We supply laboratories and colleges that measure specimens through a microscope. They need a microscope calibration slide with scales in 0.1, 0.05 and 0.01 mm divisions, to calibrate eyepiece reticles and cameras.

1. It serves objectives from 1x to 100x, with eyepieces of 20 mm field number. At each objective, one of the scales must span at least 40% of the field of view. The 100x objectives work in oil.
2. With a scale centred, no other scale may show in the field.
3. The full length of each scale must be true to 0.3% from 10 to 40 °C, referred to 20 °C.
4. The user must be able to bring the finest scale over the light by bare eye, without hunting for it under an objective.
5. Divisions must be easy to count. The marks must tell the user which scale is in view, and whether the slide lies turned round or upside down.
6. It must fit slide holders made for ISO 8037-1 slides: 75 to 76.2 mm long, 25 to 26 mm wide and 1.0 to 1.2 mm thick. It must also go into storage slots that are 1.5 mm wide and 26.3 mm between bottoms at their tightest.
7. The holder's spring finger presses on one corner with up to 3 N. Jaws and clips may cover 5 mm in from any edge. The stage moves the slide 30 mm each way from its middle.
8. It meets immersion oil, water, ethanol and isopropanol, and is wiped with damp lens tissue. Nothing on it may hold oil after wiping.
9. We expect to sell 20,000 a year.
10. The maker is a laboratory optics firm that machines, moulds, engraves, prints, coats and works glass, and has outside suppliers for precision marking, lithography, metalwork and plastics.

# The design

**What each objective sees**

The field of view is the field number divided by the magnification: 20 mm at 1x, 5 mm at 4x, 2 mm at 10x and 0.2 mm at 100x. Forty per cent of the field at 1x is 8 mm, so the 0.1 mm scale must be at least that long. I give it 100 divisions, or 10 mm, which spans half the field.

I give the other two scales 100 divisions as well. The 0.05 mm scale is then 5 mm long and fills the field at 4x. The 0.01 mm scale is 1 mm long and spans half the field at 10x. The coarse scale serves 1x to 4x, the medium one 4x to 10x and the fine one 10x to 100x. With the same count on each, the length of a scale tells its division.

Line width has to suit the weakest objective that uses the scale. A 1x objective with an aperture of about 0.04 resolves 0.61 × 0.55 / 0.04 = 8.4 µm, so the coarse lines are 10 µm wide. At 4x, with an aperture of 0.10, the figure is 3.4 µm, and the medium lines are 5 µm. At 10x, with 0.25, it is 1.3 µm, and the fine lines are 2.5 µm. That leaves 7.5 µm of clear glass in each 10 µm division.

**One plate, three places**

The scales could be stacked one behind another at the middle, which would save moving the stage. But at 1x all three would lie in the 20 mm field, and the user could count the wrong one. I spread them along the long centre line instead: the coarse scale 23 mm left of the middle, the fine one in the middle and the medium one 21 mm right. A 1x field reaches 10 mm from its centre. With the fine scale centred, the nearest marks of its neighbours are 17.4 and 18.45 mm away. The outermost mark is 28.1 mm from the middle, within the stage's 30 mm.

The fine scale is only 1 mm long, so I put a ring round it, 4 mm across with a 0.1 mm line. At 250 mm from the eye that line subtends 0.4 milliradian, or 1.4 minutes of arc, which is enough to see. The inside of the ring is 3.9 mm across, so at 10x, in a 2 mm field, it is out of the way. The ring lies in the same plane as the lines, so focusing on it at low power focuses the scale too.

For counting, every fifth line is 1.5 times as long as a short one and every tenth is twice as long. The short lines are 0.3, 0.08 and 0.2 mm on the coarse, fine and medium scales. Behind each tenth line is a dot two divisions across.

The dots also show which way the slide lies. Lying correctly, it has the long scale at the left with its dots behind it. Turned round, the long scale is at the right with its dots in front. Turned over about its long axis, it keeps the long scale at the left but brings the dots to the front. Turned over about its short axis, it puts the long scale at the right. One larger clipped corner would also tell these apart, but it needs a different grinding setting and can't be seen through the eyepiece. The dots need no extra operation.

Dots alone would fail at 100x: on the fine scale they lie 0.15 mm behind the centre line, and the field reaches only 0.1 mm. So each tenth line has figures at its right: behind the short lines its count, from 0 to 100, and in front of them the division in millimetres, .1, .01 or .05. The figures are built of straight strokes one division long and as wide as the scale's lines. Through a 10x eyepiece the coarse ones look 2.1 mm high at 1x.

On the fine scale the figures reach 0.07 mm from the centre line, where the 0.2 mm field is still 0.143 mm wide. A division with its point is 0.039 mm wide and comes again every 0.1 mm, so one is whole in view wherever along the scale the field is centred. Short lines of 0.1 mm would push it out to 0.08 mm, where the field is only 0.12 mm wide and could cut it.

The point shows which way the slide lies. Lying correctly, the slide has the division in front of the lines, with its point at the left. Turned round, it has the division behind and the point at the right. Turned over about its long axis, it has the division behind and the point at the left; about its short axis, in front and at the right. A microscope that turns the picture round swaps the first two views, and the last two. A 2 turned over looks like a 5, so the point must be read first. The turned-over views can be had only at lower powers: a 100x oil objective can't focus through 1.1 mm of glass.

**Glass, and marks that hold no oil**

The plate must be clear, stable and safe in alcohol. Acrylic grows by about 70 millionths a degree. At 40 °C, 20 degrees above reference, that is 0.14% of any scale, nearly half the allowance, and alcohol can craze it. Soda-lime glass grows by 8.6 millionths a degree, which is 0.017% over the same 20 degrees. I use float glass 1.1 mm thick, in the middle of the holder's range, with both faces left as floated.

I consider putting the scales on a small glass disc cemented to a plain slide. The disc would be easy to mark, but its rim would catch tissue and hold oil, and the cement would meet alcohol at every cleaning. One plate avoids the joint.

Ink is out: a fine screen-printed line is some tens of microns wide, more than a whole fine division. Diamond ruling can make the lines, but there are 303 on each slide, so 20,000 slides need about six million strokes a year, and each stroke leaves a groove that holds oil.

I choose photo-engraving in a chromium film 0.1 µm thick. One exposure through a master mask makes all the lines, the figures, the dots and the ring, and the mask fixes the pitch. The film stands only 0.1 µm above the glass, so there is no groove to clean. Its optical density should be about 2.8, an estimate to be tested. The wet etch eats sideways about as far as it eats down, so the mask is drawn 0.1 µm larger on each side of every mark: a 2.5 µm line starts as 2.7 µm.

**Twelve from a panel**

I buy 160 × 160 mm glass panels already coated with chromium and resist, and send them out for lithography. Two rows of six slides need 1,667 panels a year, before rejects.

With 0.15 mm a side left for grinding, slides of 75 × 25 mm take up 150.6 × 151.8 mm and leave at least 4.1 mm of panel all round. Slides of 76 × 26 mm would leave only 1.1 mm on two sides, too little for handling and for the uneven rim of the resist. So I take the small end of the permitted outline. The grinding tolerance must then run upwards only, and stay below the 75.3 × 25.3 mm of the blank.

The rim is ground wet with diamond. The corners are clipped by 0.7 mm at 45 degrees, which gives the spring finger a flat 0.99 mm wide in place of a sharp point. A 0.1 mm arris runs round the top and bottom edges to lessen chipping, and leaves 0.9 mm of upright edge. If the finger bears flat, 3 N over 0.99 × 0.9 mm is 3.4 MPa, which is low for glass in compression.

There is nothing to assemble. The order of work is: expose, develop, etch and strip the panel; inspect it against a master at 20 °C, before any grinding is spent on rejects; lacquer it; scribe and break out the slides; grind the edges, corners and arrises; wash, and put each slide in its case.

**Check against the brief**

1. Span in the field: met. The least is 50%, at 1x on the coarse scale and at 10x if the fine one is used.
2. One scale in view: met, with the nearest neighbour 17.4 mm from the centre of a field of 10 mm radius.
3. Accuracy: to be tested. I ask the mask for 2 µm over any span. On the 1 mm scale that is 0.2%, and temperature adds 0.017%, so the two together take about 0.22%. That leaves 0.8 µm for errors in printing the panel, which the inspection must measure. At 100x only 0.2 mm is in view, and the same 2 µm could be 1% of that. The brief's figure covers the full scale, not this short span.
4. Finding by eye: to be tested with users, though the ring's line is wide enough on paper.
5. Counting and orientation: met, by line lengths, figures and dots. At the top of each scale's range its ends lie outside a centred field, and at 100x so do the dots, but a division with its point is still whole in view. Without figures the user would have to know that every scale has 100 divisions, and check at lower power which scale is in view and which way the slide lies. The user must still know whether the microscope turns the picture round. Nothing stops a user loading the slide the wrong way; the marks only show it. The figures add fine detail to inspect on each panel: 121 of them on every slide, besides the points.
6. Holder and slots: met at 75 × 25 × 1.1 mm, provided that grinding never goes under size and the glass is bought to within 0.1 mm of its thickness. The tightest slot then leaves at least 0.3 mm in thickness and 1 mm across the width.
7. Jaws and travel: met. Marks stay at least 9.4 mm from every edge, and the outermost is 28.1 mm from the middle. The finger is to be tested: the 3.4 MPa holds only if it bears flat, and one that snaps shut can chip the corner.
8. Fluids and wiping: met for oil on the faces, which have no grooves or joints to hold it; the ground rim is to be tested. Soda-lime glass and chromium withstand all four fluids. The wear of the bare film under repeated wiping is to be tested; grit or abrasive cloth can scratch it.
9. Volume: to be confirmed with the lithography supplier, at 1,667 panels a year plus rejects.

Two more points stay open. Glass this thin breaks if it is leaned on: over a 70 mm span, each newton at the middle gives 3 × 70 / (2 × 25 × 1.1²) = 3.5 MPa, and I estimate the limit at about 8 N. Users must be warned not to press on it. There is also no cover slip, so dry high-power objectives corrected for one will show softer line edges. The fine scale must be tried under them before release; if it can't be read well, the buyer must be asked whether objectives corrected for bare specimens can be used. Reading the same side of each line removes the effect of line width.

design.py (build123d, millimetres) builds the pieces and their assembly, and ends with product, the parts list, where each made piece names the folder of its shop programs. Its other words: order: each copy with the way it comes from, and how far; yearly: how many are made in a year; spec: the ratings, loads, sizes and flows of such a product.

FILE: design.py
"""Microscope calibration slide: one glass plate with three scales and a finder ring."""
from build123d import *


# Plate: a standard microscope slide (ISO 8037-1), for stage holders and slide slots
LENGTH = 75
WIDTH = 25
THICKNESS = 1.1
CORNER = 0.7  # clipped at 45 degrees
ARRIS = 0.1  # ground all round, top and bottom

FILM = 0.0001

# Finder ring, round the fine scale in the middle of the plate
RING_D = 4
RING_LINE = 0.1

# Scales of 10, 1 and 5 mm, on the long centre line. The slide lies the right way up and round
# when the long scale is at the left, with its row of dots behind it.
DIVISIONS = 100
FIFTH, TENTH = 1.5, 2  # length of each fifth and tenth line, in short lines
DOT = 2

# Figures at the right of each tenth line: its count behind the short lines, the division in front.
# They are built of strokes one division long, and all their places are in divisions.
STROKES = {  # from the middle of the figure
    "a": (0, 1), "b": (0.5, 0.5), "c": (0.5, -0.5), "d": (0, -1), "e": (-0.5, -0.5), "f": (-0.5, 0.5), "g": (0, 0),
}
FIGURES = ["abcdef", "bc", "abged", "abgcd", "fgbc", "afgcd", "afgedc", "abc", "abcdefg", "abcdfg"]  # 0 to 9
POINT, FIRST, PITCH = 0.75, 2, 1.75  # decimal point and first figure from the tenth line, and figure to figure
RISE = 1.75  # middle of the figures from the ends of the short lines
SCALES = [  # middle, division, line width, length of a short line, y of the dots
    (-23, 0.1, 0.01, 0.3, 0.7),  # coarse
    (0, 0.01, 0.0025, 0.08, 0.15),  # fine
    (21, 0.05, 0.005, 0.2, 0.35),  # medium
]


def marks(grow=0):
    """Ring, lines, dots and figures, larger by grow on each side."""
    with BuildSketch() as pattern:
        Circle((RING_D + RING_LINE) / 2 + grow)
        Circle((RING_D - RING_LINE) / 2 - grow, mode=Mode.SUBTRACT)
        for middle, division, line, short, behind in SCALES:
            for every, length in ((10, TENTH * short), (5, FIFTH * short), (1, short)):
                with Locations((middle, 0)), GridLocations(every * division, 0, DIVISIONS // every + 1, 1):
                    Rectangle(line + 2 * grow, length + 2 * grow)
            with Locations((middle, behind)), GridLocations(10 * division, 0, DIVISIONS // 10 + 1, 1):
                Circle(DOT * division / 2 + grow)
            flat, upright, points = [], [], []
            row = short / 2 + RISE * division
            for tenth in range(0, DIVISIONS + 1, 10):
                at = middle + (tenth - DIVISIONS / 2) * division
                points.append((at + POINT * division, -row - division))
                for number, y in ((str(tenth), row), (str(division)[2:], -row)):
                    for place, figure in enumerate(number):
                        x = at + (FIRST + PITCH * place) * division
                        for stroke in FIGURES[int(figure)]:
                            across, up = STROKES[stroke]
                            (upright if across else flat).append((x + across * division, y + up * division))
            with Locations(*flat):
                Rectangle(division + line + 2 * grow, line + 2 * grow)
            with Locations(*upright):
                Rectangle(line + 2 * grow, division + line + 2 * grow)
            with Locations(*points):
                Rectangle(2 * line + 2 * grow, 2 * line + 2 * grow)
    return pattern.sketch


def make_slide():
    with BuildPart() as slide:
        with BuildSketch() as plate:
            Rectangle(LENGTH, WIDTH)
            chamfer(plate.vertices(), CORNER)
        extrude(amount=THICKNESS)
        chamfer(slide.edges().filter_by(Plane.XY), ARRIS)
        extrude(Plane.XY.offset(THICKNESS) * marks(), FILM)
    return slide.part


if __name__ == "__main__":
    assembly = Compound(children=[
        Location((0, 0, 0)) * make_slide(),  # Slide-1
    ])

# Handling: pinched by its long edges at the left end, clear of the scales
GRAMS = 5.1
WEIGHT = 0.05  # N
DRAG = 0.4 * WEIGHT  # dry glass on the stage
WIPE = 1  # N: a fold of damp tissue, pinched with about 1 N, rubs on both faces
LIFT = 20
FINGER, HELD = 8, 5  # width of the fingers, and their middle from the end
STROKE = LENGTH - HELD - FINGER / 2  # from beside the fingers, over all three scales and off the free end
GRIP = {"grip": "Slide-1", "at": [HELD - LENGTH / 2, -WIDTH / 2, THICKNESS / 2], "source": "worked"}

product = {
    "name": "Microscope calibration slide",
    "yearly": 20000,
    "pieces": {"Slide": {"folder": "slide", "material": "soda-lime glass", "finish": "clear"}},
    "order": [{"put": ["Slide-1"]}],
    "spec": {
        "size": [LENGTH, WIDTH, THICKNESS],
        "grams": GRAMS,
        "mates": [["Slide-1", "slide"]],
        "wetted": ["Slide-1"],
        "meets": ["water", "ethanol", "isopropanol", "immersion oil"],
        "range_c": [10, 40],
        "acts": [
            {"act": "lift", "mate": "bench", "from": 0, "to": LIFT, **GRIP, "by": ["weight"],
             "curve": [[0, 0], [0.5, WEIGHT], [LIFT, WEIGHT]]},
            {"act": "draw lengthwise through a folded tissue", "mate": "lens tissue", "from": 0, "to": STROKE, **GRIP,
             "by": ["friction of the tissue"], "source": "estimated",
             "curve": [[0, 0], [1, WIPE], [STROKE - 1, WIPE], [STROKE, 0]]},
            {"act": "lay on the stage", "mate": "microscope stage", "from": LIFT, "to": 0, **GRIP, "by": ["weight"],
             "curve": [[LIFT, -WEIGHT], [0.5, -WEIGHT], [0, 0]]},
            {"act": "push into the open holder", "mate": "slide holder", "from": 0, "to": WIDTH, **GRIP,
             "by": ["friction on the stage"], "curve": [[0, 0], [0.1, DRAG], [WIDTH, DRAG]]},
            {"act": "draw out of the open holder", "mate": "slide holder", "from": WIDTH, "to": 0, **GRIP,
             "by": ["friction on the stage"], "curve": [[WIDTH, 0], [WIDTH - 0.1, DRAG], [0, DRAG]]},
            {"act": "thin pick", "mate": "microscope stage", "from": 0, "to": LIFT, **GRIP, "by": ["weight"],
             "curve": [[0, 0], [0.5, WEIGHT], [LIFT, WEIGHT]]},
        ],
    },
}
